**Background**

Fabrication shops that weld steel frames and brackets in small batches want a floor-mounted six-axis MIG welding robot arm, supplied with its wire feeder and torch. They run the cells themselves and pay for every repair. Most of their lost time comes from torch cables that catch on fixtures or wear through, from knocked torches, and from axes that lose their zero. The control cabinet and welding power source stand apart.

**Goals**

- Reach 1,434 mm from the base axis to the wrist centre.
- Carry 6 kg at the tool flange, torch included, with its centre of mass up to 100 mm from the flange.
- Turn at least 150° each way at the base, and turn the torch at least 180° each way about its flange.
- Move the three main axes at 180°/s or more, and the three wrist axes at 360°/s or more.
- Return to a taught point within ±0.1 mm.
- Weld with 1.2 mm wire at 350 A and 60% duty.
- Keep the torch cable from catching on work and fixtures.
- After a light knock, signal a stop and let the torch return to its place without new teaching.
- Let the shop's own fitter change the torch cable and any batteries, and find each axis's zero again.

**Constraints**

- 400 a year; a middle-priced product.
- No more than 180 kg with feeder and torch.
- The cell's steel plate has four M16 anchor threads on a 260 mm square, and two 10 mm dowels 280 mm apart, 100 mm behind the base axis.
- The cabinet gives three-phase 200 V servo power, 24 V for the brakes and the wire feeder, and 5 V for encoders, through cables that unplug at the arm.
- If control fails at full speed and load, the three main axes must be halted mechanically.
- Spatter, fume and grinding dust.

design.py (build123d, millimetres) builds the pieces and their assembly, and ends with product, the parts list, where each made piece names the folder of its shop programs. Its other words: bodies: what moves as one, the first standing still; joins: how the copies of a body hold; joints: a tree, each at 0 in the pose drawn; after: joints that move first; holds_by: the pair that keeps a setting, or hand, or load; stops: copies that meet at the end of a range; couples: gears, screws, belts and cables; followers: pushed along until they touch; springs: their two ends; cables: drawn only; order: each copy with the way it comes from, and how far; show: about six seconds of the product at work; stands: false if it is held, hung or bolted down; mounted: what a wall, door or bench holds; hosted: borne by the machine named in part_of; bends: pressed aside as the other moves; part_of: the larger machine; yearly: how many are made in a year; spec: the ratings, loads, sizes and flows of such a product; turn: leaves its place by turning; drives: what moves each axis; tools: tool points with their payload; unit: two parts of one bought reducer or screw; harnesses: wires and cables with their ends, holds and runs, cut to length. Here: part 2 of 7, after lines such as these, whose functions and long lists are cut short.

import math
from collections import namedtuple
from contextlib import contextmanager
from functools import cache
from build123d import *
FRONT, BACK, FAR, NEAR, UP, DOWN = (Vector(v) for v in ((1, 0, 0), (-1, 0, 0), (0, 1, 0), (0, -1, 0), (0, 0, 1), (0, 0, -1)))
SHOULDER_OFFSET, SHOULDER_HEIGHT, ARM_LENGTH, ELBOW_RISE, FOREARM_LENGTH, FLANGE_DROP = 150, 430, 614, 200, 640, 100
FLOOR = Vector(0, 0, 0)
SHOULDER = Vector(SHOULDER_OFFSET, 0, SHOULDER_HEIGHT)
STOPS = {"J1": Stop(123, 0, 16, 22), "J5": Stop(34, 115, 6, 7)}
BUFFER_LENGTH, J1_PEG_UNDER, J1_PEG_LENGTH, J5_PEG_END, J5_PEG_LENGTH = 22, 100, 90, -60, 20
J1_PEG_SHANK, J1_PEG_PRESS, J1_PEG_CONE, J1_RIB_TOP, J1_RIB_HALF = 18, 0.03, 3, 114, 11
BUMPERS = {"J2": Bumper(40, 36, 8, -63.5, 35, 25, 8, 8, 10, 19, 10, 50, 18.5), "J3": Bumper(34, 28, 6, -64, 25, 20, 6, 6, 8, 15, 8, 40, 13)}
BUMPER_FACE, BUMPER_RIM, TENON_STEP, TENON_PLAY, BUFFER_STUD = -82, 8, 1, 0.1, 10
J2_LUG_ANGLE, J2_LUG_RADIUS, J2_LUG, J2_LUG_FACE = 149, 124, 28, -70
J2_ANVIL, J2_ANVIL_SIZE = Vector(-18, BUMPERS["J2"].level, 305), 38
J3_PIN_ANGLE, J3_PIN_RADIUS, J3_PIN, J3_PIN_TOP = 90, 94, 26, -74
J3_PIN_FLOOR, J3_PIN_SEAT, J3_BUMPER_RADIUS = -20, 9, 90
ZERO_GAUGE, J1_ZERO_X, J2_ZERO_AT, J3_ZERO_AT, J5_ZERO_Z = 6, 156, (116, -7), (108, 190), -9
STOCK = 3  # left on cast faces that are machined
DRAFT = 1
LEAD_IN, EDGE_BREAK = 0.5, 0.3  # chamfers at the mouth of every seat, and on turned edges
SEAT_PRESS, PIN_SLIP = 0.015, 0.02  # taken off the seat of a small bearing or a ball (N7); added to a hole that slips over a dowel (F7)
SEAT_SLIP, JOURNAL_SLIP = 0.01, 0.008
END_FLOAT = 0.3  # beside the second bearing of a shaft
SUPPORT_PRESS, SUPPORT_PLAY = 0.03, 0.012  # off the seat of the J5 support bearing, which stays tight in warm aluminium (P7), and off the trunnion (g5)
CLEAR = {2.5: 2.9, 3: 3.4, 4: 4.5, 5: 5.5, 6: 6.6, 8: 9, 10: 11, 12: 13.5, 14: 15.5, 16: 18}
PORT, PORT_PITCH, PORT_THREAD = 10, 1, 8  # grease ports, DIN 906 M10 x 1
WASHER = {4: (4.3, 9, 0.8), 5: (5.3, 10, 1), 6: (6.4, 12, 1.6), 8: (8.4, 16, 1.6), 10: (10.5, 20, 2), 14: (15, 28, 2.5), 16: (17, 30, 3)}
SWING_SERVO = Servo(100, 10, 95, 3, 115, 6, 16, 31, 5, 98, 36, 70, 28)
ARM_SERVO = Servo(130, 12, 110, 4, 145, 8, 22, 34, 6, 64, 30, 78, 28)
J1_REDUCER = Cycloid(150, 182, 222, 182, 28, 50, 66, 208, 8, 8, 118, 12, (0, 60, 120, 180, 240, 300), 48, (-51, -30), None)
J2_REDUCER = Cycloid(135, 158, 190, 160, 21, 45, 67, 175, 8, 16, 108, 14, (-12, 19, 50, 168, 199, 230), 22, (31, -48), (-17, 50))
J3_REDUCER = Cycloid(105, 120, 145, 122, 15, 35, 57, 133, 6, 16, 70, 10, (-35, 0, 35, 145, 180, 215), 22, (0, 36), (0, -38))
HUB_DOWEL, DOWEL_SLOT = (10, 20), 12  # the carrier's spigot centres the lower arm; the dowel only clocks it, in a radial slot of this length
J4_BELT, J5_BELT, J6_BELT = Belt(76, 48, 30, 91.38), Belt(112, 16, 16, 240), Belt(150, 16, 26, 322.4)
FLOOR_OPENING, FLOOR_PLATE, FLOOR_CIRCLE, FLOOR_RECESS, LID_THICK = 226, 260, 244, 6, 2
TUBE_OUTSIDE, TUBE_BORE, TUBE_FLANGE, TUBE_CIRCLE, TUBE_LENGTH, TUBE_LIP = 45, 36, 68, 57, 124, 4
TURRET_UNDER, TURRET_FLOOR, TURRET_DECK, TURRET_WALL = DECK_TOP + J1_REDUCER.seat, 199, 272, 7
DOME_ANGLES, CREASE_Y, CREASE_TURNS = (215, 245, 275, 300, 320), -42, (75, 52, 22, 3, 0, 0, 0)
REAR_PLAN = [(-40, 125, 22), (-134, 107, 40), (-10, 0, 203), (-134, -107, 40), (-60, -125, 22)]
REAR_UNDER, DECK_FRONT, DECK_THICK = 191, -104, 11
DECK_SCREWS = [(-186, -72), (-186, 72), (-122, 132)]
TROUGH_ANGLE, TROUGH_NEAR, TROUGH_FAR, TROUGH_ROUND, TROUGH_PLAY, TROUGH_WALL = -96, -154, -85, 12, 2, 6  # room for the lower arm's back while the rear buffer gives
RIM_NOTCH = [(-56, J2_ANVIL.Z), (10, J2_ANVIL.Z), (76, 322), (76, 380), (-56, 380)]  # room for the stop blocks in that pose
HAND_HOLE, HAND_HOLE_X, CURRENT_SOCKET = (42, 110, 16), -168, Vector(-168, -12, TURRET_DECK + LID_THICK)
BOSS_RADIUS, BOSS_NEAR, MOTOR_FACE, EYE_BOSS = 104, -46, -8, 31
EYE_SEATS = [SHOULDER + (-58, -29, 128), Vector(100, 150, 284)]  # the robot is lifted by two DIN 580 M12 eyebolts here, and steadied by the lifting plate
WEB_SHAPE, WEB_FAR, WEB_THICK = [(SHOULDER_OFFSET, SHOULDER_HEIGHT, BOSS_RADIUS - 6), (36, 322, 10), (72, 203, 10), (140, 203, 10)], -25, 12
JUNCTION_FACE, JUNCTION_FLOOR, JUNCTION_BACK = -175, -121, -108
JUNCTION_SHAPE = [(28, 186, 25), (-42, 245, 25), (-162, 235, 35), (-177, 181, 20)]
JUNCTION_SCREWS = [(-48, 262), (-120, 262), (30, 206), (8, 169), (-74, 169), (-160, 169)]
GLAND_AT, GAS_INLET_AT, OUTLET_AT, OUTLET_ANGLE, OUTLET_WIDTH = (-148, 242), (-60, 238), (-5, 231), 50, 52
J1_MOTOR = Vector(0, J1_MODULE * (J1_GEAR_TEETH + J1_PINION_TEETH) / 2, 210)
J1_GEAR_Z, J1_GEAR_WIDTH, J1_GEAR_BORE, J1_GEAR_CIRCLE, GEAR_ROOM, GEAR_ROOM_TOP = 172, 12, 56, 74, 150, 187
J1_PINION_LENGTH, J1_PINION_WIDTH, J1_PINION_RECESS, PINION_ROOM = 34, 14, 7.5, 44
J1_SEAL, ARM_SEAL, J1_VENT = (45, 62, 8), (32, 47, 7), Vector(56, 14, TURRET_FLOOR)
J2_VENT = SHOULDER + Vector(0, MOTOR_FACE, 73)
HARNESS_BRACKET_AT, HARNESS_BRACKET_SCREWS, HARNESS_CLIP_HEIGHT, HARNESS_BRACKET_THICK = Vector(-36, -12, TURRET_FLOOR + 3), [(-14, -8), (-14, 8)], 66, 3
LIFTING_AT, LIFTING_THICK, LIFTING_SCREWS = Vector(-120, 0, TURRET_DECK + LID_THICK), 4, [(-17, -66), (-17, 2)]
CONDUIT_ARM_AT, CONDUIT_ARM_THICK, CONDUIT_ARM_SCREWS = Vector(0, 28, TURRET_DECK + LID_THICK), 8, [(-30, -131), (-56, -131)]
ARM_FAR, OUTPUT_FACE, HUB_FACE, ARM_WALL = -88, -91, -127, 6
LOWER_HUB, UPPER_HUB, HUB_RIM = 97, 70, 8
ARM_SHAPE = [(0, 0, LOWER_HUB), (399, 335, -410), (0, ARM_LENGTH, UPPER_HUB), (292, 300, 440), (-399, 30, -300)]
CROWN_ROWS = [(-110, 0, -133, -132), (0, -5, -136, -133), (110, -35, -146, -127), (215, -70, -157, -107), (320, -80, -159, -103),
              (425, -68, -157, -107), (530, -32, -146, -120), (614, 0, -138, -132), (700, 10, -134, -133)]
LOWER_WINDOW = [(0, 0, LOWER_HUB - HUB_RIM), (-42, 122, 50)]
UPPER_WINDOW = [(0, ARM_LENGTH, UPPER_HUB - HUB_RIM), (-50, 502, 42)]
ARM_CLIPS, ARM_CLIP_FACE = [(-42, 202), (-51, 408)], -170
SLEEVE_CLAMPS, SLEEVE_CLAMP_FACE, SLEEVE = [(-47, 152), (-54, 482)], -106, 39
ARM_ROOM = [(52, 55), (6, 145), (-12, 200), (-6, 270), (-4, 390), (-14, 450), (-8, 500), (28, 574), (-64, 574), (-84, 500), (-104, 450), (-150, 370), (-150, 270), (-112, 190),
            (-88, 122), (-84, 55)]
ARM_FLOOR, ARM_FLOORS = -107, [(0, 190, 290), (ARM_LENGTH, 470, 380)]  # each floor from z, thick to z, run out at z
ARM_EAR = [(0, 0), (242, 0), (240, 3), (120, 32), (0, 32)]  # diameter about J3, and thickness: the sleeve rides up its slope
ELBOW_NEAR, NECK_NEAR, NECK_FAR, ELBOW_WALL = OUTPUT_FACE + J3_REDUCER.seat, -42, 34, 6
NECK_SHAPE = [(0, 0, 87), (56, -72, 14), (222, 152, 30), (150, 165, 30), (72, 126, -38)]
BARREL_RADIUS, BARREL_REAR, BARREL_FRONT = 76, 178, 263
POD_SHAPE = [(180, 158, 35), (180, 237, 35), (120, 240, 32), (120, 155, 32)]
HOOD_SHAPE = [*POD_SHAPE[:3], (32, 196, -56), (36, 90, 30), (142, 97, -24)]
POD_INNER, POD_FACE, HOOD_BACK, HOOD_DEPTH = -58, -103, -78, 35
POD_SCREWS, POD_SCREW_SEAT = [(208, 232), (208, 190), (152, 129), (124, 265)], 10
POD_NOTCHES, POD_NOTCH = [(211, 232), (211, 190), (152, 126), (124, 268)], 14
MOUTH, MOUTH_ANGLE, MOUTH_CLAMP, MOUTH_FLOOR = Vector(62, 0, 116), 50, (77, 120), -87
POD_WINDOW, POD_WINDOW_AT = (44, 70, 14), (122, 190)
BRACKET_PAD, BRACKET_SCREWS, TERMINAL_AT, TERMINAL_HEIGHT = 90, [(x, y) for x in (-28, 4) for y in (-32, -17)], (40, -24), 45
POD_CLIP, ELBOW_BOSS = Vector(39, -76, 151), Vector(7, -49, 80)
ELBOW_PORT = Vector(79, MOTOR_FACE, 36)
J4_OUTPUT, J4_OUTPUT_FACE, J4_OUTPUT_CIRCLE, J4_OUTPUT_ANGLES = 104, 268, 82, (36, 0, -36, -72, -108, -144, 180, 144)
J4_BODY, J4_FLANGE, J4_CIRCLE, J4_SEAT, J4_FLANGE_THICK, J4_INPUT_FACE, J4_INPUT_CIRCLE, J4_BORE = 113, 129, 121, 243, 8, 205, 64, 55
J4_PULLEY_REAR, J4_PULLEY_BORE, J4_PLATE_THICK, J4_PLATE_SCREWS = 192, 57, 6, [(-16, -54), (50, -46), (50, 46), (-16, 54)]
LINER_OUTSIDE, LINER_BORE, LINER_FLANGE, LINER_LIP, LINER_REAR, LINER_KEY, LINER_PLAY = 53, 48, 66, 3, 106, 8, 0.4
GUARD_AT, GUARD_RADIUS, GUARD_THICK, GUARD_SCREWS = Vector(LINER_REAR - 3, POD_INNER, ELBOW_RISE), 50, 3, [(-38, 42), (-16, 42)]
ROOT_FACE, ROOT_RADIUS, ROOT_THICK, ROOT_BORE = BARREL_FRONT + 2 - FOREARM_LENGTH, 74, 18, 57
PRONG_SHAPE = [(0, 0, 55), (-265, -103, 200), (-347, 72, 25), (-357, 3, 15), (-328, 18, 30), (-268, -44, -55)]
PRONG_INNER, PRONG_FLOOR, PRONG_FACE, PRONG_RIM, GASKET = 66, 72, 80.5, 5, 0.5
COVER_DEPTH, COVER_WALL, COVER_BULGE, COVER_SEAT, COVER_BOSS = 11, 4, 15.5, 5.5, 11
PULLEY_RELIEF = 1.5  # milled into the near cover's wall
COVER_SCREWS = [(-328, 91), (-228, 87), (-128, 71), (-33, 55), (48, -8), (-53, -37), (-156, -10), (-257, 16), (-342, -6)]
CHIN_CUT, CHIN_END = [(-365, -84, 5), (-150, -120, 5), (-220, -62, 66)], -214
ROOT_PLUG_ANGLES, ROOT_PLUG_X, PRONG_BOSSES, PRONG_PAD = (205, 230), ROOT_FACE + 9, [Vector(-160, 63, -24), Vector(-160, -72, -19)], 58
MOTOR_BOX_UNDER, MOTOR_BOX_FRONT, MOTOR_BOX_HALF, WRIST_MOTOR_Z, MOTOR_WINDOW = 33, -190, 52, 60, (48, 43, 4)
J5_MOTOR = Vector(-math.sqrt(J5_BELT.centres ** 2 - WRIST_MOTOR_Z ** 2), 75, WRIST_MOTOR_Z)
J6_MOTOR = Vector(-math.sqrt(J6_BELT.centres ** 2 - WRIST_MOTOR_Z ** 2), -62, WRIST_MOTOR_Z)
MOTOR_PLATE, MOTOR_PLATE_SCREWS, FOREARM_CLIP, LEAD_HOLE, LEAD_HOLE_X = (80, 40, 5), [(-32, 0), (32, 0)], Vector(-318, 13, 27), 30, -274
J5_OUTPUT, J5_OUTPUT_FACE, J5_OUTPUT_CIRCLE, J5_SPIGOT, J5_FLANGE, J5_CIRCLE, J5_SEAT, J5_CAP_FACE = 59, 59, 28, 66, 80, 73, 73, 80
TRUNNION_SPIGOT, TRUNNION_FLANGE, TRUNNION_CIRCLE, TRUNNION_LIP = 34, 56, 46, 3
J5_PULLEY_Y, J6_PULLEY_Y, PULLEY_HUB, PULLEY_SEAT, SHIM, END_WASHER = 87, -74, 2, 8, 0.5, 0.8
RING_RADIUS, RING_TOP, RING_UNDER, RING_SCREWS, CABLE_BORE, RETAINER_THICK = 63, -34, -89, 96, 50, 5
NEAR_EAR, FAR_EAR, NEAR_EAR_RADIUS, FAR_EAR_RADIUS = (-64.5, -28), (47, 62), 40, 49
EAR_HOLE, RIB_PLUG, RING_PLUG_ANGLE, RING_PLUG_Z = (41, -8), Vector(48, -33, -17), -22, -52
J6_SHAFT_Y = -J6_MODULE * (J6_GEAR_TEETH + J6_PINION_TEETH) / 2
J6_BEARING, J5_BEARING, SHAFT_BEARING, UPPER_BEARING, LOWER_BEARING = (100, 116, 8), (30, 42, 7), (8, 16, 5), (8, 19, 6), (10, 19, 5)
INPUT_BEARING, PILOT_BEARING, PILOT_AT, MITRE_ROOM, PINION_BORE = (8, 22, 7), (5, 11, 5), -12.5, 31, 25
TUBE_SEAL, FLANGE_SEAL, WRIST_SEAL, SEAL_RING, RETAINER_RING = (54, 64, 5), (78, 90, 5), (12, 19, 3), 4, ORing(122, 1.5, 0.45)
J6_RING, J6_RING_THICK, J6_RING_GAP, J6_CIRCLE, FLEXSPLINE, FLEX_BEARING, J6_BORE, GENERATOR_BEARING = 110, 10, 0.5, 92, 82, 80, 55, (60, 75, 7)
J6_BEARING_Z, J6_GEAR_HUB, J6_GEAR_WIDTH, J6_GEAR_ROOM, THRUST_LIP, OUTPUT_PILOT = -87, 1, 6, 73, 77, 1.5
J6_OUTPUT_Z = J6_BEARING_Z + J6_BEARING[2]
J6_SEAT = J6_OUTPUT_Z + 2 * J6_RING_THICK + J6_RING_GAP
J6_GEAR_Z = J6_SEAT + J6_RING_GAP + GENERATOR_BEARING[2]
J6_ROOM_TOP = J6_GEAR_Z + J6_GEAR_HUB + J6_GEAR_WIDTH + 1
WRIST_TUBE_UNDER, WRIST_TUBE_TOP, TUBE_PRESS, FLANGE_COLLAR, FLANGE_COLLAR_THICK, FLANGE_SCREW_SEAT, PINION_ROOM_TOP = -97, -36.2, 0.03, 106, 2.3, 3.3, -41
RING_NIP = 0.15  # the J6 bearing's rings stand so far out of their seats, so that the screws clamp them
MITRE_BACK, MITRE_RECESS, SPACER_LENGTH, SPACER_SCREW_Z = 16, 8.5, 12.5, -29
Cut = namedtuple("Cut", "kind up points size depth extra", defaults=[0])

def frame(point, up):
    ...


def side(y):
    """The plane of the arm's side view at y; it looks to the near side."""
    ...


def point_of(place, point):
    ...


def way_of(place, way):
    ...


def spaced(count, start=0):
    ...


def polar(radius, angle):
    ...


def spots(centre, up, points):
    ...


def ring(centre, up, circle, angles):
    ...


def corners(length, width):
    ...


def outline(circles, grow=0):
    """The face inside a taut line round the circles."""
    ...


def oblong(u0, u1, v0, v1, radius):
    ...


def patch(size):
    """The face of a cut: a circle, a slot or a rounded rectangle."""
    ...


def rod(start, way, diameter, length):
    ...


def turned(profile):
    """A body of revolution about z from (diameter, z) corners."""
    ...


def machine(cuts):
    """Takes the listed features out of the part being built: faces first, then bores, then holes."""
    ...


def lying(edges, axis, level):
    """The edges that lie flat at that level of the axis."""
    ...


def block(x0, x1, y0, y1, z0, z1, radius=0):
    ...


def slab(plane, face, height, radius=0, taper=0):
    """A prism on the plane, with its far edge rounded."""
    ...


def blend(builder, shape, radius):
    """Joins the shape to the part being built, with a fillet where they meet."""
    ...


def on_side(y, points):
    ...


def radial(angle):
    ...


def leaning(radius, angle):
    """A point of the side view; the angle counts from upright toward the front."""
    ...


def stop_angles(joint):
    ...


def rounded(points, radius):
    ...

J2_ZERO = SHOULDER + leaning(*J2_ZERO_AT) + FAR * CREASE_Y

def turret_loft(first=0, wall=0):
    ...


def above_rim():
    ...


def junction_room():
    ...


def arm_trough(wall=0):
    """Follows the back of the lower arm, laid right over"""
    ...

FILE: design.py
@cache
def turret_casting():
    with BuildPart() as under:  # the gear room, and the groove between the reducer's ring and the skirt, bridged for the stop peg
        add(turned([(226, 140), (314, 140), (308, 184), (298, TURRET_FLOOR - 8), (240, TURRET_FLOOR - 8), (229, 184)]))
        add([block(-56, 56, 0, 144, GEAR_ROOM_TOP, 200), block(-200, 54, -200, JUNCTION_BACK + 12, 159, 200), block(100, 170, -18, 18, 130, 200)], mode=Mode.SUBTRACT)
        add(turned([(0, 140), (J1_REDUCER.spigot - 2 * STOCK, 140), (J1_REDUCER.spigot - 2 * STOCK, 165), (GEAR_ROOM + 2, 165), (GEAR_ROOM, GEAR_ROOM_TOP - 3),
                    (GEAR_ROOM - 6, GEAR_ROOM_TOP), (0, GEAR_ROOM_TOP)]))
    with BuildPart() as rear_room:  # open to the tub
        extrude(Plane.XY.offset(TURRET_FLOOR) * outline(REAR_PLAN, -TURRET_WALL), TURRET_DECK - DECK_THICK - TURRET_FLOOR)
        extrude(Plane.XY.offset(TURRET_FLOOR + 20) * outline(oblong(DECK_FRONT, 40, BOSS_NEAR + 18, 134, 20)), 200)
        extrude(Plane((HAND_HOLE_X, 0, TURRET_DECK - 20)) * patch(HAND_HOLE), 30)
        add(block(-300, DECK_FRONT + 4, -200, 200, TURRET_DECK + STOCK, 400))
    with BuildPart() as shoulder:  # the J2 boss, the stops' lug and anvil, ears for the eyebolt and the gauge pin, and pads for the J1 motor, the sleeve's clamp and the harness bracket
        add(rod(SHOULDER + FAR * (BOSS_NEAR - 1), FAR, 2 * BOSS_RADIUS, MOTOR_FACE - BOSS_NEAR + STOCK))
        fillet(shoulder.edges().filter_by(GeomType.CIRCLE), 3)
        add(rod(SHOULDER + FAR * (BOSS_NEAR - STOCK), FAR, J2_REDUCER.flange + 4, 10))
        extrude(side(WEB_FAR) * outline(WEB_SHAPE), WEB_THICK)
        lug = Location(SHOULDER + leaning(J2_LUG_RADIUS, J2_LUG_ANGLE), (0, J2_LUG_ANGLE, 0))
        add([lug * block(-J2_LUG / 2, J2_LUG / 2, J2_LUG_FACE, WEB_FAR - 3, -J2_LUG / 2, J2_LUG / 2, 3), lug * block(-J2_LUG / 2 - 2, J2_LUG, CREASE_Y + 2, WEB_FAR + 3, -J2_LUG, J2_LUG / 2 + 2, 3)])
        add([Pos(EYE_SEATS[0]) * block(-17, 29, -13, 13, -55, 2, 3), slab(frame(J2_ZERO + FAR, FAR), outline([(0, 0, 9), (-4, 14, 14)]), 11)])
        add([slab(frame(J2_ANVIL, DOWN), patch((J2_ANVIL_SIZE, J2_ANVIL_SIZE, 6)), 24, 4), slab(frame(J2_ANVIL, DOWN), patch((12, 30, 4)), J2_ANVIL.Z - TURRET_FLOOR + 1)])
        add(slab(Plane((0, J1_MOTOR.Y, TURRET_FLOOR - 1)), patch((104, 104, 12)), J1_MOTOR.Z + STOCK + 1 - TURRET_FLOOR))
        add(block(OUTLET_AT[0] - 9, OUTLET_AT[0] + 9, JUNCTION_FLOOR - 1, JUNCTION_FLOOR + 13, TURRET_FLOOR - 4, OUTLET_AT[1] + 9, 2))
        add(slab(Plane(HARNESS_BRACKET_AT + Vector(-12, 0, -4)), patch((26, 34, 4)), 4 + STOCK))
    with BuildPart() as casting:
        add(slab(Plane.XY.offset(TURRET_DECK + STOCK), outline(REAR_PLAN), REAR_UNDER - TURRET_DECK - STOCK, 8))
        extrude(side(JUNCTION_BACK) * outline(JUNCTION_SHAPE), JUNCTION_BACK - JUNCTION_FACE + STOCK)
        add(turret_loft())
        fillet([e for e in casting.edges(Select.NEW) if e.center().X > 10 and e.center().Y < JUNCTION_BACK - 2], 10)  # the junction box flows into the dome
        behind_outlet = side(JUNCTION_BACK - 4).location * Location(OUTLET_AT, OUTLET_ANGLE) * block(-8, 58, -OUTLET_WIDTH / 2 - 7, OUTLET_WIDTH / 2 + 7, 0, 60)
        rooms = [turret_loft(1, TURRET_WALL) - behind_outlet - rod(EYE_SEATS[1] + UP * STOCK, DOWN, EYE_BOSS, 44), rear_room.part, junction_room()]
        add([*(room - arm_trough(TROUGH_WALL) for room in rooms), above_rim(), under.part, arm_trough(), slab(side(CREASE_Y + 2), rounded(RIM_NOTCH, 4), 52)], mode=Mode.SUBTRACT)
        add(shoulder.part)
        add(rod(SHOULDER + FAR * (BOSS_NEAR + 20), NEAR, J2_REDUCER.spigot - 2 * STOCK, 30), mode=Mode.SUBTRACT)
        add(rod(J1_MOTOR + UP * STOCK, DOWN, PINION_ROOM, 48), mode=Mode.SUBTRACT)  # it ends above the J1 reducer's O-ring
    return casting.part


def case_screws(reducer, centre, up):
    return ring(centre, up, reducer.circle, spaced(reducer.count, 180 / reducer.count))


def motor_screws(servo, centre, up):
    return ring(centre, up, servo.circle, spaced(4, 45))


def arm_motor_cuts(axis):
    """Seat, seal and threads for the J2 or J3 motor."""
    face = axis + FAR * MOTOR_FACE
    return {"motor seat": Cut("seat", FAR, [face], ARM_SERVO.pilot, 5),
            "seal seat": Cut("seat", FAR, [face + NEAR * 5], ARM_SEAL[1], ARM_SEAL[2]),
            "shaft hole": Cut("bore", FAR, [face], ARM_SEAL[0] + 4, 30),
            "motor threads": Cut("tap", FAR, motor_screws(ARM_SERVO, face, FAR), ARM_SERVO.screw, 18)}


CONDUIT_ARM_PLACE = Location(CONDUIT_ARM_AT, (0, 0, -90))
TURRET_CUTS = {
    "underside": Cut("face", DOWN, [UP * TURRET_UNDER], (334, 334, 5), STOCK),
    "J1 seat": Cut("seat", DOWN, [UP * TURRET_UNDER], J1_REDUCER.spigot, 18, GEAR_ROOM - 4),
    "J1 seal seat": Cut("seat", DOWN, [UP * GEAR_ROOM_TOP], J1_SEAL[1], J1_SEAL[2]),
    "tube hole": Cut("bore", DOWN, [UP * GEAR_ROOM_TOP], TUBE_OUTSIDE + 5, 13),
    "J1 threads": Cut("tap", DOWN, case_screws(J1_REDUCER, UP * TURRET_UNDER, DOWN), J1_REDUCER.screw, 16),
    "peg seat": Cut("seat", DOWN, [Vector(STOPS["J1"].radius, 0, TURRET_UNDER)], J1_PEG_SHANK, J1_PEG_UNDER + J1_PEG_LENGTH - TURRET_UNDER),
    "J1 zero hole": Cut("ream", DOWN, [Vector(J1_ZERO_X, 0, TURRET_UNDER)], ZERO_GAUGE, 10),
    **{f"eye seat {n}": Cut("pad", UP, [p], 32, 12) for n, p in enumerate(EYE_SEATS, 1)},
    **{f"eye thread {n}": Cut("tap", UP, [p], 12, 23) for n, p in enumerate(EYE_SEATS, 1)},
    "deck": Cut("face", UP, [Vector(DECK_FRONT - 71, 0, TURRET_DECK)], (150, 366, 32), STOCK),
    "J1 motor pad": Cut("pad", UP, [J1_MOTOR], (108, 108, 12), STOCK),
    "J1 motor seat": Cut("seat", UP, [J1_MOTOR], SWING_SERVO.pilot, 4),
    "J1 motor threads": Cut("tap", UP, motor_screws(SWING_SERVO, J1_MOTOR, UP), SWING_SERVO.screw, 12),
    "J1 grease vent": Cut("port", UP, [J1_VENT], PORT, 15),
    "bracket pad": Cut("pad", UP, [HARNESS_BRACKET_AT + BACK * 12], (34, 40, 11), STOCK),
    "bracket threads": Cut("tap", UP, spots(HARNESS_BRACKET_AT, UP, HARNESS_BRACKET_SCREWS), 5, 9),
    "deck threads": Cut("tap", UP, spots(UP * TURRET_DECK, UP, DECK_SCREWS), 5, 13),
    "lifting threads": Cut("tap", UP, spots(LIFTING_AT + DOWN * LID_THICK, UP, LIFTING_SCREWS), 8, 14),
    "conduit arm threads": Cut("tap", UP, [(CONDUIT_ARM_PLACE * Pos(u, v, -LID_THICK)).position for u, v in CONDUIT_ARM_SCREWS], 6, 14),
    "J2 face": Cut("pad", NEAR, [SHOULDER + FAR * BOSS_NEAR], J2_REDUCER.flange + 6, STOCK, J2_REDUCER.spigot - 10),
    "J2 seat": Cut("seat", NEAR, [SHOULDER + FAR * BOSS_NEAR], J2_REDUCER.spigot, 23),
    "J2 threads": Cut("tap", NEAR, case_screws(J2_REDUCER, SHOULDER + FAR * BOSS_NEAR, NEAR), J2_REDUCER.screw, 18),
    "J2 zero hole": Cut("ream", NEAR, [J2_ZERO], ZERO_GAUGE, 14),
    "junction face": Cut("face", NEAR, [Vector(-72, JUNCTION_FACE, 215)], (256, 138, 5), STOCK),
    "junction threads": Cut("tap", NEAR, on_side(JUNCTION_FACE, JUNCTION_SCREWS), 5, 11),
    "clamp seat": Cut("pad", NEAR, on_side(JUNCTION_FLOOR, [OUTLET_AT]), 20, STOCK),
    "clamp thread": Cut("tap", NEAR, on_side(JUNCTION_FLOOR, [OUTLET_AT]), 6, 15),
    "motor face": Cut("pad", FAR, [SHOULDER + FAR * MOTOR_FACE], (136, 136, 12), STOCK),
    **arm_motor_cuts(SHOULDER),
    "vent seat": Cut("pad", FAR, [J2_VENT], 14, STOCK),
    "J2 grease vent": Cut("port", FAR, [J2_VENT], PORT, PORT_THREAD + 3, 16),
}


def make_turret():
    with BuildPart() as turret:
        add(turret_casting())
        machine(TURRET_CUTS)
    return turret.part


# ---------------------------------------------------------------- lower arm

def crown(wall=0):
    """All that lies behind the lower arm's crowned near face."""
    sections = []
    for z, x, top, edge in CROWN_ROWS:
        a, b = Vector(x - 130, edge + wall, z), Vector(x + 130, edge + wall, z)
        back = Wire.make_polygon([b, (b.X, -60, z), (a.X, -60, z), a], close=False)
        sections.append(Wire([Edge.make_bezier(a, (x, 2 * top - edge + wall, z), b), *back.edges()]))
    return Solid.make_loft(sections)


def bumper_place(z, angle, seat, radius, way):
    """A stop block in its pocket, with its buffer's seat so far to the front of the ray at that angle; way is 1 if it looks to the front."""
    return Location((0, BUMPER_FACE, z), (0, angle, 0)) * Plane((seat, 0, radius), FRONT * way, FAR).location


PIN_LEAD = math.degrees(math.asin((BUMPERS["J3"].cushion + J3_PIN / 2) / J3_PIN_RADIUS))
BUMPER_PLACES = {
    "J2": [bumper_place(0, -90 - stop_angles("J2")[0], J2_ANVIL.Z - SHOULDER.Z + BUMPERS["J2"].cushion, SHOULDER.X - J2_ANVIL.X, -1),
           bumper_place(0, J2_LUG_ANGLE - stop_angles("J2")[1], -J2_LUG / 2 - BUMPERS["J2"].cushion, J2_LUG_RADIUS, 1)],
    "J3": [bumper_place(ARM_LENGTH, J3_PIN_ANGLE + angle - way * PIN_LEAD, 0, J3_BUMPER_RADIUS, way) for angle, way in zip(stop_angles("J3"), (1, -1))],
}
ARM_ZEROS = {"J2": leaning(*J2_ZERO_AT) + FAR * BUMPER_FACE, "J3": leaning(*J3_ZERO_AT) + (0, BUMPER_FACE, ARM_LENGTH)}


def tenon(bumper, play=0):
    return bumper.length - 2 * TENON_STEP + play, bumper.width - 2 * TENON_STEP + play, 5.5


def bumper_screws(bumper, z):
    return [Vector(-bumper.screw_back, way * bumper.screw_pitch / 2, z) for way in (-1, 1)]


def bumper_bosses(joint):
    bumper, foot = BUMPERS[joint], ARM_FAR - 1 - BUMPER_FACE
    shape = patch((bumper.length + 2 * BUMPER_RIM, bumper.width + BUMPER_RIM, BUMPER_RIM))
    return [place * slab(Plane((-bumper.length / 2, 0, foot)), shape, STOCK - foot, taper=3 * DRAFT) for place in BUMPER_PLACES[joint]]


@cache
def lower_arm_skin():
    with BuildPart() as skin:
        extrude(side(ARM_FAR - 1) * outline(ARM_SHAPE, 0.5), 80, taper=DRAFT)
        add(crown(), mode=Mode.INTERSECT)
        fillet(skin.faces().sort_by(Axis.Y)[0].edges(), 5)
        for z, radius in ((0, LOWER_HUB), (ARM_LENGTH, UPPER_HUB)):
            add(slab(frame((0, ARM_FAR - 1, z), FAR), patch(2 * radius - 6), STOCK + 1, taper=10))
        for window in (LOWER_WINDOW, UPPER_WINDOW):
            add(slab(frame((0, HUB_FACE - 40, 0), FAR), outline([(x, -z, r + 1.5) for x, z, r in window]), 40, 3, 3 * DRAFT), mode=Mode.SUBTRACT)
        for at in on_side(ARM_CLIP_FACE + 23, ARM_CLIPS):
            blend(skin, slab(frame(at, NEAR), patch((24, 22, 5)), 25, taper=4), 3)
        for joint in BUMPERS:  # bosses for the stop blocks and the gauge pins, and an ear under the upper ones
            add(bumper_bosses(joint))
            add(slab(frame(ARM_ZEROS[joint] + FAR * (ARM_FAR - 1 - BUMPER_FACE), FAR), patch(18), BUMPER_FACE - ARM_FAR + 1, taper=3 * DRAFT))
        ear = [(p.X, p.Z, 21) for p in (point_of(place, BACK * back) for place, back in zip((BUMPER_PLACES["J3"][0], *BUMPER_PLACES["J3"]), (6, 29, 12)))]
        add(slab(side(ARM_FAR - 1), outline([*ear, (0, ARM_LENGTH, 55)]), ARM_FAR - HUB_FACE, taper=3 * DRAFT) & frame((0, ARM_FAR - 1, ARM_LENGTH), NEAR).location * turned(ARM_EAR))
    return skin.part


@cache
def lower_arm_room():
    """The harness runs through it from window to window. Where they open the box, its sides and its floor are thick"""
    with BuildPart() as room:
        add(slab(side(ARM_FAR - 81 - ARM_WALL), outline(ARM_SHAPE, -ARM_WALL), -80, 4))
        add(crown(ARM_WALL), mode=Mode.INTERSECT)
        add(slab(side(ARM_FAR), rounded(ARM_ROOM, 8), 90), mode=Mode.INTERSECT)
        for z, radius in ((0, LOWER_HUB), (ARM_LENGTH, UPPER_HUB)):
            add(rod((0, ARM_FAR, z), NEAR, 2 * radius - 6, ARM_FAR - HUB_FACE), mode=Mode.SUBTRACT)
        for end, thick, thin in ARM_FLOORS:
            floor = Face(Wire.make_polygon([(-200, y, z) for y, z in ((ARM_FAR, end), (ARM_FLOOR, end), (ARM_FLOOR, thick), (ARM_FAR, thin))]))
            add(Solid.extrude(floor, FRONT * 400), mode=Mode.SUBTRACT)
        add([slab(frame(at, NEAR), patch(24), ARM_FAR - SLEEVE_CLAMP_FACE + 2, taper=8) for at in on_side(ARM_FAR, SLEEVE_CLAMPS)], mode=Mode.SUBTRACT)
        add([slab(frame(p, NEAR), patch(16), 28, 3) for p in LOWER_ARM_CUTS["J2 stop threads"].points], mode=Mode.SUBTRACT)
    return room.part


def bumper_cuts(joint):
    bumper, cuts = BUMPERS[joint], {}
    for word, place in zip(("first", "second"), BUMPER_PLACES[joint]):
        middle, way = [point_of(place, BACK * bumper.length / 2)], way_of(place, FRONT)
        turn = math.degrees(math.atan2(-way.Z, way.X))
        cuts[f"{word} {joint} stop pad"] = Cut("pad", FAR, middle, (bumper.length + 3 * BUMPER_RIM, bumper.width + 2 * BUMPER_RIM, 9), STOCK, turn)
        cuts[f"{word} {joint} stop pocket"] = Cut("pocket", FAR, middle, tenon(bumper), bumper.sunk, turn)
    threads = [point_of(place, p) for place in BUMPER_PLACES[joint] for p in bumper_screws(bumper, -bumper.sunk)]
    return {**cuts, f"{joint} stop threads": Cut("tap", FAR, threads, bumper.screw, bumper.thread)}


def hub_cuts(name, reducer, z, hub):
    face, (_, washer, lift) = Vector(0, HUB_FACE, z), WASHER[reducer.bolt]
    seats, slot = ring(face + FAR * (1 + lift), NEAR, reducer.bolt_circle, reducer.bolt_angles), HUB_DOWEL[0] + PIN_SLIP
    return {f"{name} face": Cut("pad", FAR, [Vector(0, ARM_FAR, z)], 2 * hub, STOCK),
            f"{name} seat": Cut("seat", FAR, [Vector(0, ARM_FAR, z)], reducer.output, ARM_FAR - OUTPUT_FACE),
            f"{name} dowel slot": Cut("slot", FAR, spots((0, OUTPUT_FACE, z), NEAR, [reducer.dowel]), (DOWEL_SLOT, slot, slot / 2), HUB_DOWEL[1] / 2 + 2, -math.degrees(math.atan2(*reducer.dowel[::-1]))),
            f"{name} zero hole": Cut("ream", FAR, [ARM_ZEROS[name]], ZERO_GAUGE, 10), **bumper_cuts(name),
            f"{name} bolt seats": Cut("pad", NEAR, seats, washer + 0.5, 2 + lift),
            f"{name} holes": Cut("drill", NEAR, seats, CLEAR[reducer.bolt], OUTPUT_FACE - HUB_FACE - lift),
            f"{name} grease port": Cut("port", NEAR, spots(face, NEAR, [reducer.port]), PORT, PORT_THREAD + 3, OUTPUT_FACE - HUB_FACE + 1)}


LOWER_ARM_CUTS = {
    **hub_cuts("J2", J2_REDUCER, 0, LOWER_HUB), **hub_cuts("J3", J3_REDUCER, ARM_LENGTH, UPPER_HUB),
    "clip pads": Cut("pad", NEAR, on_side(ARM_CLIP_FACE, ARM_CLIPS), 32, STOCK),
    "clip threads": Cut("tap", NEAR, on_side(ARM_CLIP_FACE, ARM_CLIPS), 5, 12),
    "clamp seats": Cut("pad", NEAR, on_side(SLEEVE_CLAMP_FACE, SLEEVE_CLAMPS), 22, STOCK),
    "clamp threads": Cut("tap", NEAR, on_side(SLEEVE_CLAMP_FACE, SLEEVE_CLAMPS), 6, 11),
}


def make_lower_arm():
    with BuildPart() as arm:
        add(lower_arm_skin())
        add(lower_arm_room(), mode=Mode.SUBTRACT)
        machine(LOWER_ARM_CUTS)
    return arm.part


def stop_block(bumper):
    return -bumper.length, 0, -bumper.width / 2, bumper.width / 2, -bumper.sunk, bumper.level - BUMPER_FACE + bumper.buffer / 2


def stop_block_cuts(bumper):
    (length, width, radius), top = tenon(bumper, -TENON_PLAY), stop_block(bumper)[-1]
    return {"tenon": Cut("around", DOWN, [Vector(-bumper.length / 2, 0, -bumper.sunk)], oblong(-length / 2, length / 2, -width / 2, width / 2, radius), bumper.sunk + LEAD_IN, 1.5 * bumper.length),
            **counterbores(UP, bumper_screws(bumper, top), bumper.screw, bumper.seat, top + bumper.sunk),
            "buffer thread": Cut("tap", FRONT, [UP * (bumper.level - BUMPER_FACE)], bumper.stud, BUFFER_STUD + 2)}


def make_j2_stop_block():
    return milled_block(stop_block(BUMPERS["J2"]), stop_block_cuts(BUMPERS["J2"]))


def make_j3_stop_block():
    return milled_block(stop_block(BUMPERS["J3"]), stop_block_cuts(BUMPERS["J3"]))


# ---------------------------------------------------------------- elbow

J4_LINE = UP * ELBOW_RISE
J3_ZERO, J3_PIN_AT = leaning(*J3_ZERO_AT) + FAR * (NECK_NEAR - 5), leaning(J3_PIN_RADIUS, J3_PIN_ANGLE)
MOUTH_WAY = Vector(polar(1, MOUTH_ANGLE)[0], 0, polar(1, MOUTH_ANGLE)[1])


def beyond_mouth():
    return rod(MOUTH + FAR * POD_FACE, -MOUTH_WAY, 130, 100)


def pod_bosses(y, length):
    return [rod(p, NEAR, COVER_BOSS + 1, length) for p in on_side(y, POD_SCREWS)]


def elbow_neck(wall=0):
    with BuildPart() as neck:
        extrude(side(NECK_FAR - wall) * outline(NECK_SHAPE, -wall), NECK_FAR - NECK_NEAR - 2 * wall)
        fillet(lying(neck.edges(), FAR, NECK_NEAR + wall) + lying(neck.edges(), FAR, NECK_FAR - wall), 10 - wall)
        with BuildSketch(Plane(FLOOR, x_dir=(1, 0, 0.7), z_dir=(-0.7, 0, 1))):  # the far side falls away to the J3 motor
            Polygon((-150, MOTOR_FACE + 2 - wall), (98, MOTOR_FACE + 2 - wall), (235, NECK_FAR + 4 - wall), (-150, NECK_FAR + 4), align=None)
        extrude(amount=200, both=True, mode=Mode.SUBTRACT)
    return neck.part

@cache
def elbow_casting():
    rear = frame(J4_LINE + FRONT * (BARREL_REAR - STOCK), FRONT)
    with BuildPart() as hollow:
        add(elbow_neck(ELBOW_WALL))
        add([rod(NEAR * 60, FAR, 210, 120), rod(J4_LINE + FRONT * 60, FRONT, 2 * BARREL_RADIUS + 2, 240), block(0, 300, -60, -18, 118, 300)], mode=Mode.SUBTRACT)
        add(rod((135, -10, 66), FAR, 36, 60))  # the core's way out
    with BuildPart() as pod_room:
        add(slab(side(POD_FACE - 10), outline(POD_SHAPE, -ELBOW_WALL), POD_FACE - 10 - POD_INNER + ELBOW_WALL, 3))
        extrude(side(MOUTH_FLOOR - 1) * outline(HOOD_SHAPE, -ELBOW_WALL + 1), 30)
        add([rod(rear.origin + BACK * 3, FRONT, 2 * BARREL_RADIUS - 6, 60), *pod_bosses(POD_INNER, 70)], mode=Mode.SUBTRACT)
        extrude(frame(on_side(POD_INNER + 5, [POD_WINDOW_AT])[0], NEAR) * patch(POD_WINDOW), 20)
    with BuildPart() as casting:
        add(rod(J4_LINE + FRONT * 60, FRONT, 2 * BARREL_RADIUS, 260).rotate(Axis(J4_LINE, FRONT), 60))
        blend(casting, elbow_neck(), 12)
        blend(casting, slab(side(POD_FACE - STOCK), outline(POD_SHAPE), POD_FACE - STOCK + 10, 8), 10)
        extrude(rear * outline(oblong(POD_INNER, 200, -68, 200, 8)), -200, mode=Mode.SUBTRACT)
        add(block(BARREL_FRONT + STOCK, 400, -200, 200, 0, 400), mode=Mode.SUBTRACT)
        add([block(0, 87, -100, 100, 118, 400), rod((82, POD_INNER + 1, 126), FAR, 62, 120)], mode=Mode.SUBTRACT)
        extrude(Plane.XY.offset(105) * rounded([(80, 12), (174, 33), (174, 60), (80, 60)], 3), 40, dir=UP, mode=Mode.SUBTRACT)
        add(slab(side(POD_FACE - STOCK), outline(HOOD_SHAPE), POD_FACE - STOCK - HOOD_BACK) - beyond_mouth())
        add(slab(rear, outline([(0, 0, 64), (J4_BELT.centres, 0, 44)]), 40, 6))  # belt case of J4
        add(side(0).location * turned([(0, 30), (156, 30), (154, 42), (149, 45), (146, 50), (146, STOCK - ELBOW_NEAR), (0, STOCK - ELBOW_NEAR)]))
        add(block(-40, 62, NECK_NEAR + 1, MOTOR_FACE, 60, BRACKET_PAD + STOCK, 3))
        add(block(J3_ZERO.X - 11, J3_ZERO.X + 11, J3_ZERO.Y, J3_ZERO.Y + 14, J3_ZERO.Z - 13, -68, 3))  # tab for the gauge pin
        add(block(186, 204, -42, -8, ELBOW_RISE + 55, ELBOW_RISE + 81, 4))  # lug for the user's fittings
        add([slab(frame(J3_PIN_AT + FAR * (NECK_NEAR + 8), NEAR), patch(J3_PIN + 12), 13, 2), slab(frame(J3_PIN_AT + FAR * J3_PIN_FLOOR, FAR), patch(22), 27, 3)])  # bosses of the stop pin
        add(slab(frame(ELBOW_BOSS + FAR * 12, NEAR), patch(17), 12, 1.5))
        add(rod(POD_CLIP + UP * 2, DOWN, 17, 20) + slab(Plane(POD_CLIP + DOWN * 20), outline([(0, 0, 9.5), (18, -3, 8)]), 14))  # lug for the welding cable's clip
        add([hollow.part, pod_room.part], mode=Mode.SUBTRACT)
        # cored rooms for the two reducers, the belt and the grease
        extrude(rear * outline([(0, 0, 46), (J4_BELT.centres, 0, 31)]), 34, mode=Mode.SUBTRACT)
        add(rod(J4_LINE + FRONT * (J4_INPUT_FACE + 7), FRONT, J4_BODY - 2 * STOCK, 80) + rod(rear.origin, FRONT, 90, 60), mode=Mode.SUBTRACT)
        add(rod(FAR * (ELBOW_NEAR + 20), NEAR, J3_REDUCER.spigot - 2 * STOCK, 40) + rod(NEAR * 23, NEAR, 100, 20), mode=Mode.SUBTRACT)
        extrude(side(-24) * outline([(28, 13, 12), (ELBOW_PORT.X, ELBOW_PORT.Z, 9)]), 9, mode=Mode.SUBTRACT)
    return casting.part


GUARD_PLACE = Plane(GUARD_AT, BACK, FAR).location
ELBOW_CUTS = {
    "J3 face": Cut("pad", NEAR, [FAR * ELBOW_NEAR], J3_REDUCER.flange + 4, 3 * STOCK, J3_REDUCER.spigot - 10),
    "J3 seat": Cut("seat", NEAR, [FAR * ELBOW_NEAR], J3_REDUCER.spigot, 23, 96),
    "J3 threads": Cut("tap", NEAR, case_screws(J3_REDUCER, FAR * ELBOW_NEAR, NEAR), J3_REDUCER.screw, 13),
    "stop pin seat": Cut("seat", NEAR, [J3_PIN_AT + FAR * (NECK_NEAR - 5)], J3_PIN, J3_PIN_FLOOR - NECK_NEAR + 5),
    "stop pin thread": Cut("tap", NEAR, [J3_PIN_AT + FAR * J3_PIN_FLOOR], 10, 18),
    "boss thread": Cut("tap", NEAR, [ELBOW_BOSS], 6, 7),
    "J3 zero hole": Cut("ream", NEAR, [J3_ZERO], ZERO_GAUGE, 15),
    "pod face": Cut("face", NEAR, [Vector(126, POD_FACE, 184)], (186, 192, 5), STOCK),
    "pod threads": Cut("tap", NEAR, on_side(POD_FACE, POD_SCREWS), 4, 12),
    "clamp seat": Cut("pad", NEAR, on_side(MOUTH_FLOOR, [MOUTH_CLAMP]), 20, 2),
    "clamp thread": Cut("tap", NEAR, on_side(MOUTH_FLOOR, [MOUTH_CLAMP]), 6, 12),
    "guard threads": Cut("tap", NEAR, [point_of(GUARD_PLACE, (*p, -ELBOW_WALL)) for p in GUARD_SCREWS], 5, 8),
    "motor face": Cut("pad", FAR, [FAR * MOTOR_FACE], (136, 136, 12), STOCK),
    **arm_motor_cuts(FLOOR),
    "port seat": Cut("pad", FAR, [ELBOW_PORT], 16, STOCK),
    "grease port": Cut("port", FAR, [ELBOW_PORT], PORT, PORT_THREAD + 3, 19),
    "J4 face": Cut("face", FRONT, [J4_LINE + FRONT * BARREL_FRONT], (160, 170, 5), STOCK),
    "J4 flange room": Cut("bore", FRONT, [J4_LINE + FRONT * BARREL_FRONT], J4_FLANGE + 2, BARREL_FRONT - J4_SEAT, 100),
    "J4 seat": Cut("seat", FRONT, [J4_LINE + FRONT * J4_SEAT], J4_BODY, 34, 86),
    "J4 threads": Cut("tap", FRONT, ring(J4_LINE + FRONT * J4_SEAT, FRONT, J4_CIRCLE, spaced(8)), 4, 10),
    "J4 zero notch": Cut("bore", FRONT, [J4_LINE + (BARREL_FRONT, 0, -ROOT_RADIUS)], ZERO_GAUGE, 8),
    "plate face": Cut("pad", BACK, [J4_LINE + Vector(BARREL_REAR, 47, 10)], (194, 152, 11), STOCK),
    "plate threads": Cut("tap", BACK, spots(J4_LINE + FRONT * BARREL_REAR, BACK, J4_PLATE_SCREWS), 6, 16),
    "clip seat": Cut("pad", UP, [POD_CLIP], 19, STOCK),
    "clip thread": Cut("tap", UP, [POD_CLIP], 5, 10),
    "bracket pad": Cut("pad", UP, [Vector(11, -24, BRACKET_PAD)], (112, 44, 11), STOCK),
    "bracket threads": Cut("tap", UP, spots(UP * BRACKET_PAD, UP, BRACKET_SCREWS), 6, 13),
    "terminal thread": Cut("tap", UP, [Vector(*TERMINAL_AT, BRACKET_PAD)], 8, 14),
}


def make_elbow_housing():
    with BuildPart() as housing:
        add(elbow_casting())
        machine(ELBOW_CUTS)
    return housing.part


@cache
def elbow_cover_skin():
    return slab(side(POD_FACE + 2), outline(HOOD_SHAPE), HOOD_DEPTH + 2, 20, 3)


@cache
def elbow_cover_casting():
    with BuildPart() as room:
        add(slab(side(POD_FACE + 2), outline(HOOD_SHAPE, -COVER_WALL), HOOD_DEPTH + 2 - COVER_WALL, 16, 3))
        add([slab(frame(p, FAR), patch(POD_NOTCH + 9), 40, taper=2) for p in on_side(POD_FACE - 38, POD_NOTCHES)], mode=Mode.SUBTRACT)
    with BuildPart() as casting:
        add(elbow_cover_skin())
        add([room.part, beyond_mouth().rotate(Axis(MOUTH + FAR * POD_FACE, MOUTH_WAY.cross(FAR)), 3)], mode=Mode.SUBTRACT)
    return casting.part


ELBOW_COVER_CUTS = {
    "rim": Cut("face", FAR, [Vector(126, POD_FACE, 184)], (186, 192, 5), 2),
    "screw holes": Cut("drill", FAR, on_side(POD_FACE, POD_SCREWS), CLEAR[4], POD_SCREW_SEAT + 1),
    "screw seats": Cut("pad", NEAR, on_side(POD_FACE - POD_SCREW_SEAT, POD_NOTCHES), POD_NOTCH, HOOD_DEPTH - POD_SCREW_SEAT),
}


def make_elbow_cover():
    with BuildPart() as cover:
        add(elbow_cover_casting())
        machine(ELBOW_COVER_CUTS)
    return cover.part


# ---------------------------------------------------------------- forearm

J5_PEG = on_side(J5_PEG_END - J5_PEG_LENGTH, [polar(*STOPS["J5"][:2])])[0]


def belt_room():
    """The inside of a prong's rim, between the screw bosses."""
    with BuildSketch() as room:
        add(outline(PRONG_SHAPE, -PRONG_RIM))
        with Locations(COVER_SCREWS):
            Circle(COVER_BOSS / 2, mode=Mode.SUBTRACT)
    return room.sketch.faces().sort_by(SortBy.AREA)[-1]


@cache
def forearm_casting():
    with BuildPart() as chin:
        add(rod((ROOT_FACE - STOCK, 0, 0), FRONT, 2 * ROOT_RADIUS, CHIN_END - ROOT_FACE).rotate(Axis.X, 90))
        extrude(side(0) * outline(CHIN_CUT), 100, both=True, mode=Mode.SUBTRACT)
    with BuildPart() as channel:  # the torch cable's way, open below
        add(rod((ROOT_FACE + ROOT_THICK + 1, 0, 0), FRONT, 2 * ROOT_BORE, 200).rotate(Axis.X, 90))
        add(slab(Plane.XY.offset(-100), outline([(100, 0, PRONG_INNER), (-150, 0, PRONG_INNER), (-255, 0, ROOT_BORE + 1), (-150, 0, PRONG_INNER)]), 100 + MOTOR_BOX_UNDER, 10))
        add(block(-400, 0, -70, 70, MOTOR_BOX_UNDER, 100), mode=Mode.SUBTRACT)
        extrude(outline(oblong(MOTOR_BOX_FRONT, 100, -PRONG_INNER, PRONG_INNER, 40)), 150)
    with BuildPart() as motor_room:
        extrude(side(0) * outline(PRONG_SHAPE, -PRONG_RIM - 1), MOTOR_BOX_HALF, both=True)
        add(block(ROOT_FACE + 16, MOTOR_BOX_FRONT - 6, -70, 70, MOTOR_BOX_UNDER + 5, 120), mode=Mode.INTERSECT)
        for motor in (J5_MOTOR, J6_MOTOR):
            extrude(frame((motor.X, 0, motor.Z), NEAR) * patch(MOTOR_WINDOW), PRONG_FACE, both=True)
    with BuildPart() as casting:
        extrude(side(0) * outline(PRONG_SHAPE), PRONG_FACE + 2, both=True)
        add(chin.part)
        for way in (1, -1):
            extrude(side(way * PRONG_FLOOR) * belt_room(), -way * 20, mode=Mode.SUBTRACT)
        add(slab(frame((J5_MOTOR.X, PRONG_FLOOR, J5_MOTOR.Z), FAR), patch(MOTOR_PLATE), J5_MOTOR.Y + 2 - PRONG_FLOOR))
        add([rod(J5_PEG, FAR, 15, 9), block(PRONG_PAD - 6, PRONG_PAD, PRONG_INNER + 0.5, PRONG_FACE + 1.5, J5_ZERO_Z - 9, J5_ZERO_Z + 9, 1)])
        add([rod(FAR * PRONG_FLOOR, FAR, J5_FLANGE + 1, STOCK), rod(NEAR * PRONG_FLOOR, NEAR, TRUNNION_FLANGE + 1, 2)])
        add([channel.part, motor_room.part], mode=Mode.SUBTRACT)
        blend(casting, slab(Plane(PRONG_BOSSES[0]), patch(16), 20, 2), 1.5)  # bosses for the user's fittings
        add(slab(Plane(PRONG_BOSSES[1]), patch(11), 8, 2))
        add(slab(frame(FOREARM_CLIP + UP * 7, DOWN), patch(18), 9, taper=10))
        add(rod((LEAD_HOLE_X, 0, MOTOR_BOX_UNDER - 5), UP, LEAD_HOLE, 15), mode=Mode.SUBTRACT)
    return casting.part


def prong_cuts(name, up, motor):
    return {f"{name} rim": Cut("face", up, [Vector(-158, up.Y * PRONG_FACE, 21)], (434, 158, 5), 2),
            f"{name} cover threads": Cut("tap", up, on_side(up.Y * PRONG_FACE, COVER_SCREWS), 4, 8),
            f"{name} motor pad": Cut("pad", up, [motor], (MOTOR_PLATE[0] + 6, MOTOR_PLATE[1] + 2, 5.5), PRONG_FACE - abs(motor.Y)),
            f"{name} plate threads": Cut("tap", up, spots(motor, up, MOTOR_PLATE_SCREWS), 4, 13)}


FOREARM_CUTS = {
    **prong_cuts("far", FAR, J5_MOTOR), **prong_cuts("near", NEAR, J6_MOTOR),
    "J5 face": Cut("pad", FAR, [FAR * J5_SEAT], J5_FLANGE + 3, STOCK),
    "J5 seat": Cut("seat", FAR, [FAR * J5_SEAT], J5_SPIGOT, 8),
    "J5 threads": Cut("tap", FAR, ring(FAR * J5_SEAT, FAR, J5_CIRCLE, spaced(8)), 3, 9),
    "trunnion face": Cut("pad", NEAR, [NEAR * PRONG_FLOOR], TRUNNION_FLANGE + 2, 3 * STOCK),
    "peg hole": Cut("ream", NEAR, [J5_PEG], STOPS["J5"].peg, J5_PEG_LENGTH - 4),
    "J5 zero slot": Cut("pocket", FAR, [Vector(PRONG_PAD + 3, PRONG_FACE, J5_ZERO_Z)], (12, ZERO_GAUGE, 2.2), PRONG_FACE - PRONG_INNER + 0.5),
    "trunnion seat": Cut("seat", NEAR, [NEAR * PRONG_FLOOR], TRUNNION_SPIGOT, 7),
    "trunnion threads": Cut("tap", NEAR, ring(NEAR * PRONG_FLOOR, NEAR, TRUNNION_CIRCLE, spaced(4, 45)), 3, 8),
    "root face": Cut("face", BACK, [FRONT * ROOT_FACE], (154, 154, 5), STOCK),
    "root seat": Cut("seat", BACK, [FRONT * ROOT_FACE], J4_OUTPUT, 3),
    "liner recess": Cut("bore", BACK, [FRONT * (ROOT_FACE + 3)], LINER_FLANGE + LINER_PLAY, LINER_LIP),
    "liner keyway": Cut("bore", BACK, [Vector(ROOT_FACE + 3, 0, LINER_FLANGE / 2)], LINER_KEY + LINER_PLAY, LINER_LIP),
    "liner hole": Cut("bore", BACK, [FRONT * (ROOT_FACE + 3)], LINER_OUTSIDE + LINER_PLAY, ROOT_THICK - 1),
    "root holes": Cut("drill", BACK, ring(FRONT * (ROOT_FACE + 3), FRONT, J4_OUTPUT_CIRCLE, J4_OUTPUT_ANGLES), CLEAR[5], ROOT_THICK - 1),
    "root screw face": Cut("pad", FRONT, [FRONT * (ROOT_FACE + ROOT_THICK)], J4_OUTPUT_CIRCLE + 10, 3),
    "clip boss": Cut("pad", DOWN, [FOREARM_CLIP], 20, STOCK),
    "clip thread": Cut("tap", DOWN, [FOREARM_CLIP], 5, 13),
    "boss threads": Cut("tap", DOWN, PRONG_BOSSES[:1], 6, 10),
    "J4 zero notch": Cut("bore", BACK, [Vector(ROOT_FACE, 0, -ROOT_RADIUS)], ZERO_GAUGE, 19),
    **{f"plug at {a}": Cut("tap", out, [FRONT * ROOT_PLUG_X + out * ROOT_RADIUS], 6, 8) for a, out in zip(ROOT_PLUG_ANGLES, ring(FLOOR, FRONT, 2, ROOT_PLUG_ANGLES))},
}


def make_forearm():
    with BuildPart() as forearm:
        add(forearm_casting())
        machine(FOREARM_CUTS)
    return forearm.part


def cover_shape(way):
    return [(x, way * z, r) for x, z, r in PRONG_SHAPE][::way]


BULGE_SHAPE = [(0, 0, 30), (J5_MOTOR.X, -J5_MOTOR.Z, 24)]


@cache
def cover_skin(way):
    """A belt cover, lying on its rim; way is 1 for the near one, and -1 for the far one, which is raised over the J5 belt."""
    with BuildPart() as skin:
        add(slab(Plane.XY.offset(-2), outline(cover_shape(way)), COVER_DEPTH + 2, 6, 2))
        if way < 0:
            add(slab(Plane.XY.offset(COVER_DEPTH), outline(BULGE_SHAPE), COVER_BULGE, 5, 4))
    return skin.part


@cache
def cover_casting(way):
    with BuildPart() as room:
        add(slab(Plane.XY.offset(-2), outline(cover_shape(way), -PRONG_RIM), COVER_DEPTH + 2 - COVER_WALL, 2, 3))
        if way < 0:
            add(slab(Plane.XY.offset(5), outline(BULGE_SHAPE, -COVER_WALL), COVER_DEPTH + COVER_BULGE - COVER_WALL - 5, 2, 3))
        with Locations([(x, way * z, -2) for x, z in COVER_SCREWS]):
            Cone(COVER_BOSS / 2 + 1, COVER_BOSS / 2 + 2.5, 10, align=(Align.CENTER, Align.CENTER, Align.MIN), mode=Mode.SUBTRACT)
    with BuildPart() as casting:
        add(cover_skin(way))
        add(room.part, mode=Mode.SUBTRACT)
    return casting.part


def cover_cuts(way):
    screws = [(x, way * z) for x, z in COVER_SCREWS]
    reliefs = {"pulley reliefs": Cut("bore", DOWN, [FLOOR, Vector(J6_MOTOR.X, J6_MOTOR.Z)], 52, COVER_DEPTH - COVER_WALL + PULLEY_RELIEF)} if way > 0 else {}
    return {**reliefs, "rim": Cut("face", DOWN, [Vector(-158, way * 21, 0)], (434, 158, 5), 2),
            "screw holes": Cut("drill", DOWN, spots(FLOOR, UP, screws), CLEAR[4], COVER_SEAT + 1),
            "screw seats": Cut("pad", UP, spots(UP * COVER_SEAT, UP, screws), 9, COVER_DEPTH + COVER_BULGE * (way < 0) - COVER_SEAT + 1)}


def belt_cover(way):
    with BuildPart() as cover:
        add(cover_casting(way))
        machine(cover_cuts(way))
    return cover.part


def make_near_cover():
    return belt_cover(1)


def make_far_cover():
    return belt_cover(-1)


# ---------------------------------------------------------------- wrist

RING_SHAPE = [c for a, corner in zip(spaced(4, -90), corners(RING_SCREWS, RING_SCREWS)) for c in ((*polar(1, a), RING_RADIUS - 1), (*corner, 10))]
RING_PLUG = radial(RING_PLUG_ANGLE) * (RING_RADIUS + 1) + UP * RING_PLUG_Z


def wrist_ear(faces, radius, inner):
    shape = outline([(0, 0, radius), (-30, -50, 10), (30, -50, 10)])
    outer = faces[0] - 2 if inner == faces[1] else faces[1] + 2
    return slab(side(outer), shape, outer - inner, 4)


@cache
def wrist_casting():
    with BuildPart() as casting:
        add(slab(Plane.XY.offset(RING_UNDER - 2), outline(RING_SHAPE), 39, 6, DRAFT))
        add(turned([(0, -60), (112, -60), (112, -51), (100, -43), (88, -39), (68, RING_TOP), (0, RING_TOP)]))
        add(wrist_ear(NEAR_EAR, NEAR_EAR_RADIUS, NEAR_EAR[1]))
        add(wrist_ear(FAR_EAR, FAR_EAR_RADIUS, FAR_EAR[0]))
        add([block(30, RIB_PLUG.X, -40, -26, -56, -10, 3), slab(frame(RING_PLUG - radial(RING_PLUG_ANGLE) * 20, radial(RING_PLUG_ANGLE)), patch(16), 20, 2)])  # bosses of the grease outlets
        add(slab(frame(FAR * NEAR_EAR[1], FAR), patch(22), 2.5, taper=30))  # behind the pilot bearing
        add(rod((0, J6_SHAFT_Y, 30), UP, 20, NEAR_EAR_RADIUS - 26))
        add(turned([(0, -95), (J6_RING - 5, -95), (J6_RING - 5, J6_SEAT - 3), (CABLE_BORE - 4, J6_SEAT - 3), (CABLE_BORE - 4, RING_TOP + 1), (0, RING_TOP + 1)]), mode=Mode.SUBTRACT)
    return casting.part


WRIST_UNDER = UP * (RING_UNDER + RING_NIP)
GROOVE_PLAY = math.degrees((STOPS["J5"].buffer - STOPS["J5"].peg) / 2 / STOPS["J5"].radius)
J5_GROOVE = [STOPS["J5"].angle - a + math.copysign(GROOVE_PLAY, a) for a in stop_angles("J5")[::-1]]
WRIST_CUTS = {
    "underside": Cut("face", DOWN, [WRIST_UNDER], (132, 132, 5), 2 + RING_NIP),
    "bearing seat": Cut("seat", DOWN, [WRIST_UNDER], J6_BEARING[1], J6_OUTPUT_Z - WRIST_UNDER.Z, J6_RING - 8),
    "output room": Cut("bore", DOWN, [UP * J6_OUTPUT_Z], J6_RING + 2, J6_RING_THICK + J6_RING_GAP, J6_RING - 8),
    "reducer seat": Cut("seat", DOWN, [UP * (J6_SEAT - J6_RING_THICK)], J6_RING, J6_RING_THICK, CABLE_BORE - 6),
    "generator seat": Cut("seat", DOWN, [UP * J6_SEAT], GENERATOR_BEARING[1] + SEAT_SLIP, J6_GEAR_Z - J6_SEAT + END_FLOAT / 2, CABLE_BORE - 6),
    "gear room": Cut("bore", DOWN, [UP * J6_GEAR_Z], J6_GEAR_ROOM, J6_ROOM_TOP - J6_GEAR_Z, CABLE_BORE - 6),
    "seal seat": Cut("seat", DOWN, [UP * J6_ROOM_TOP], TUBE_SEAL[1], TUBE_SEAL[2], CABLE_BORE - 6),
    "tube room": Cut("bore", DOWN, [UP * J6_ROOM_TOP], TUBE_SEAL[0] + 1, WRIST_TUBE_TOP - J6_ROOM_TOP + 0.4, CABLE_BORE - 6),
    "cable bore": Cut("bore", DOWN, [UP * J6_ROOM_TOP], CABLE_BORE, RING_TOP - J6_ROOM_TOP + 1, CABLE_BORE - 6),
    "pinion room": Cut("bore", DOWN, [Vector(0, J6_SHAFT_Y, RING_UNDER)], PINION_BORE, PINION_ROOM_TOP - RING_UNDER),
    "shaft seat": Cut("seat", DOWN, [Vector(0, J6_SHAFT_Y, PINION_ROOM_TOP)], UPPER_BEARING[1] + SEAT_SLIP, -PINION_ROOM_TOP - MITRE_BACK - SHIM),
    "mitre counterbore": Cut("drill", DOWN, [Vector(0, J6_SHAFT_Y, -MITRE_BACK - SHIM)], 16.5, 6),
    "reducer threads": Cut("tap", DOWN, ring(UP * J6_SEAT, DOWN, J6_CIRCLE, spaced(6)), 3, 7),
    "retainer threads": Cut("tap", DOWN, spots(WRIST_UNDER, DOWN, corners(RING_SCREWS, RING_SCREWS)), 4, 9),
    "near face": Cut("face", NEAR, [Vector(0, NEAR_EAR[0], -10)], (90, 110, 5), 2),
    "support seat": Cut("seat", NEAR, [FAR * NEAR_EAR[0]], J5_BEARING[1] - SUPPORT_PRESS, J5_BEARING[2]),
    "bearing relief": Cut("bore", NEAR, [FAR * NEAR_EAR[0]], 38, J5_BEARING[2] + 0.5),
    "mitre room": Cut("bore", NEAR, [FAR * NEAR_EAR[0]], MITRE_ROOM, J6_SHAFT_Y - PILOT_AT - NEAR_EAR[0]),
    "pilot seat": Cut("seat", NEAR, [FAR * (J6_SHAFT_Y - PILOT_AT)], PILOT_BEARING[1] - SEAT_PRESS, PILOT_BEARING[2]),
    "pilot counterbore": Cut("drill", NEAR, [FAR * (J6_SHAFT_Y - PILOT_AT)], 9, PILOT_BEARING[2] + 0.5),
    "stop groove": Cut("channel", NEAR, [FAR * NEAR_EAR[0]], (2 * STOPS["J5"].radius, STOPS["J5"].buffer, *J5_GROOVE), J5_PEG_END - NEAR_EAR[0] + 1),
    "spacer thread": Cut("tap", NEAR, [Vector(0, NEAR_EAR[0], SPACER_SCREW_Z)], 4, 11),
    "far face": Cut("pad", FAR, [Vector(0, FAR_EAR[1], -4)], (112, 116, 11), 3),
    "output seat": Cut("seat", FAR, [FAR * FAR_EAR[1]], J5_OUTPUT, FAR_EAR[1] - J5_OUTPUT_FACE),
    "input seat": Cut("seat", FAR, [FAR * J5_OUTPUT_FACE], SHAFT_BEARING[1] + SEAT_SLIP, SHAFT_BEARING[2] + 2 * END_FLOAT),
    "input relief": Cut("bore", FAR, [FAR * J5_OUTPUT_FACE], 13, SHAFT_BEARING[2] + 1.5),
    "output threads": Cut("tap", FAR, ring(FAR * J5_OUTPUT_FACE, FAR, J5_OUTPUT_CIRCLE, spaced(8)), 4, 8.2, 9.6),
    "ear hole": Cut("drill", FAR, on_side(FAR_EAR[1], [EAR_HOLE]), 4, FAR_EAR[1] - FAR_EAR[0] + 1),
    "zero slot": Cut("pocket", FAR, [Vector(FAR_EAR_RADIUS + 2, FAR_EAR[1], J5_ZERO_Z)], (12, ZERO_GAUGE, 2.2), 6),
    "mitre outlet": Cut("tap", (RIB_PLUG - FAR * (RIB_PLUG.Y - 4)).normalized(), [RIB_PLUG + FRONT * 1.5], 6, 11, 38),
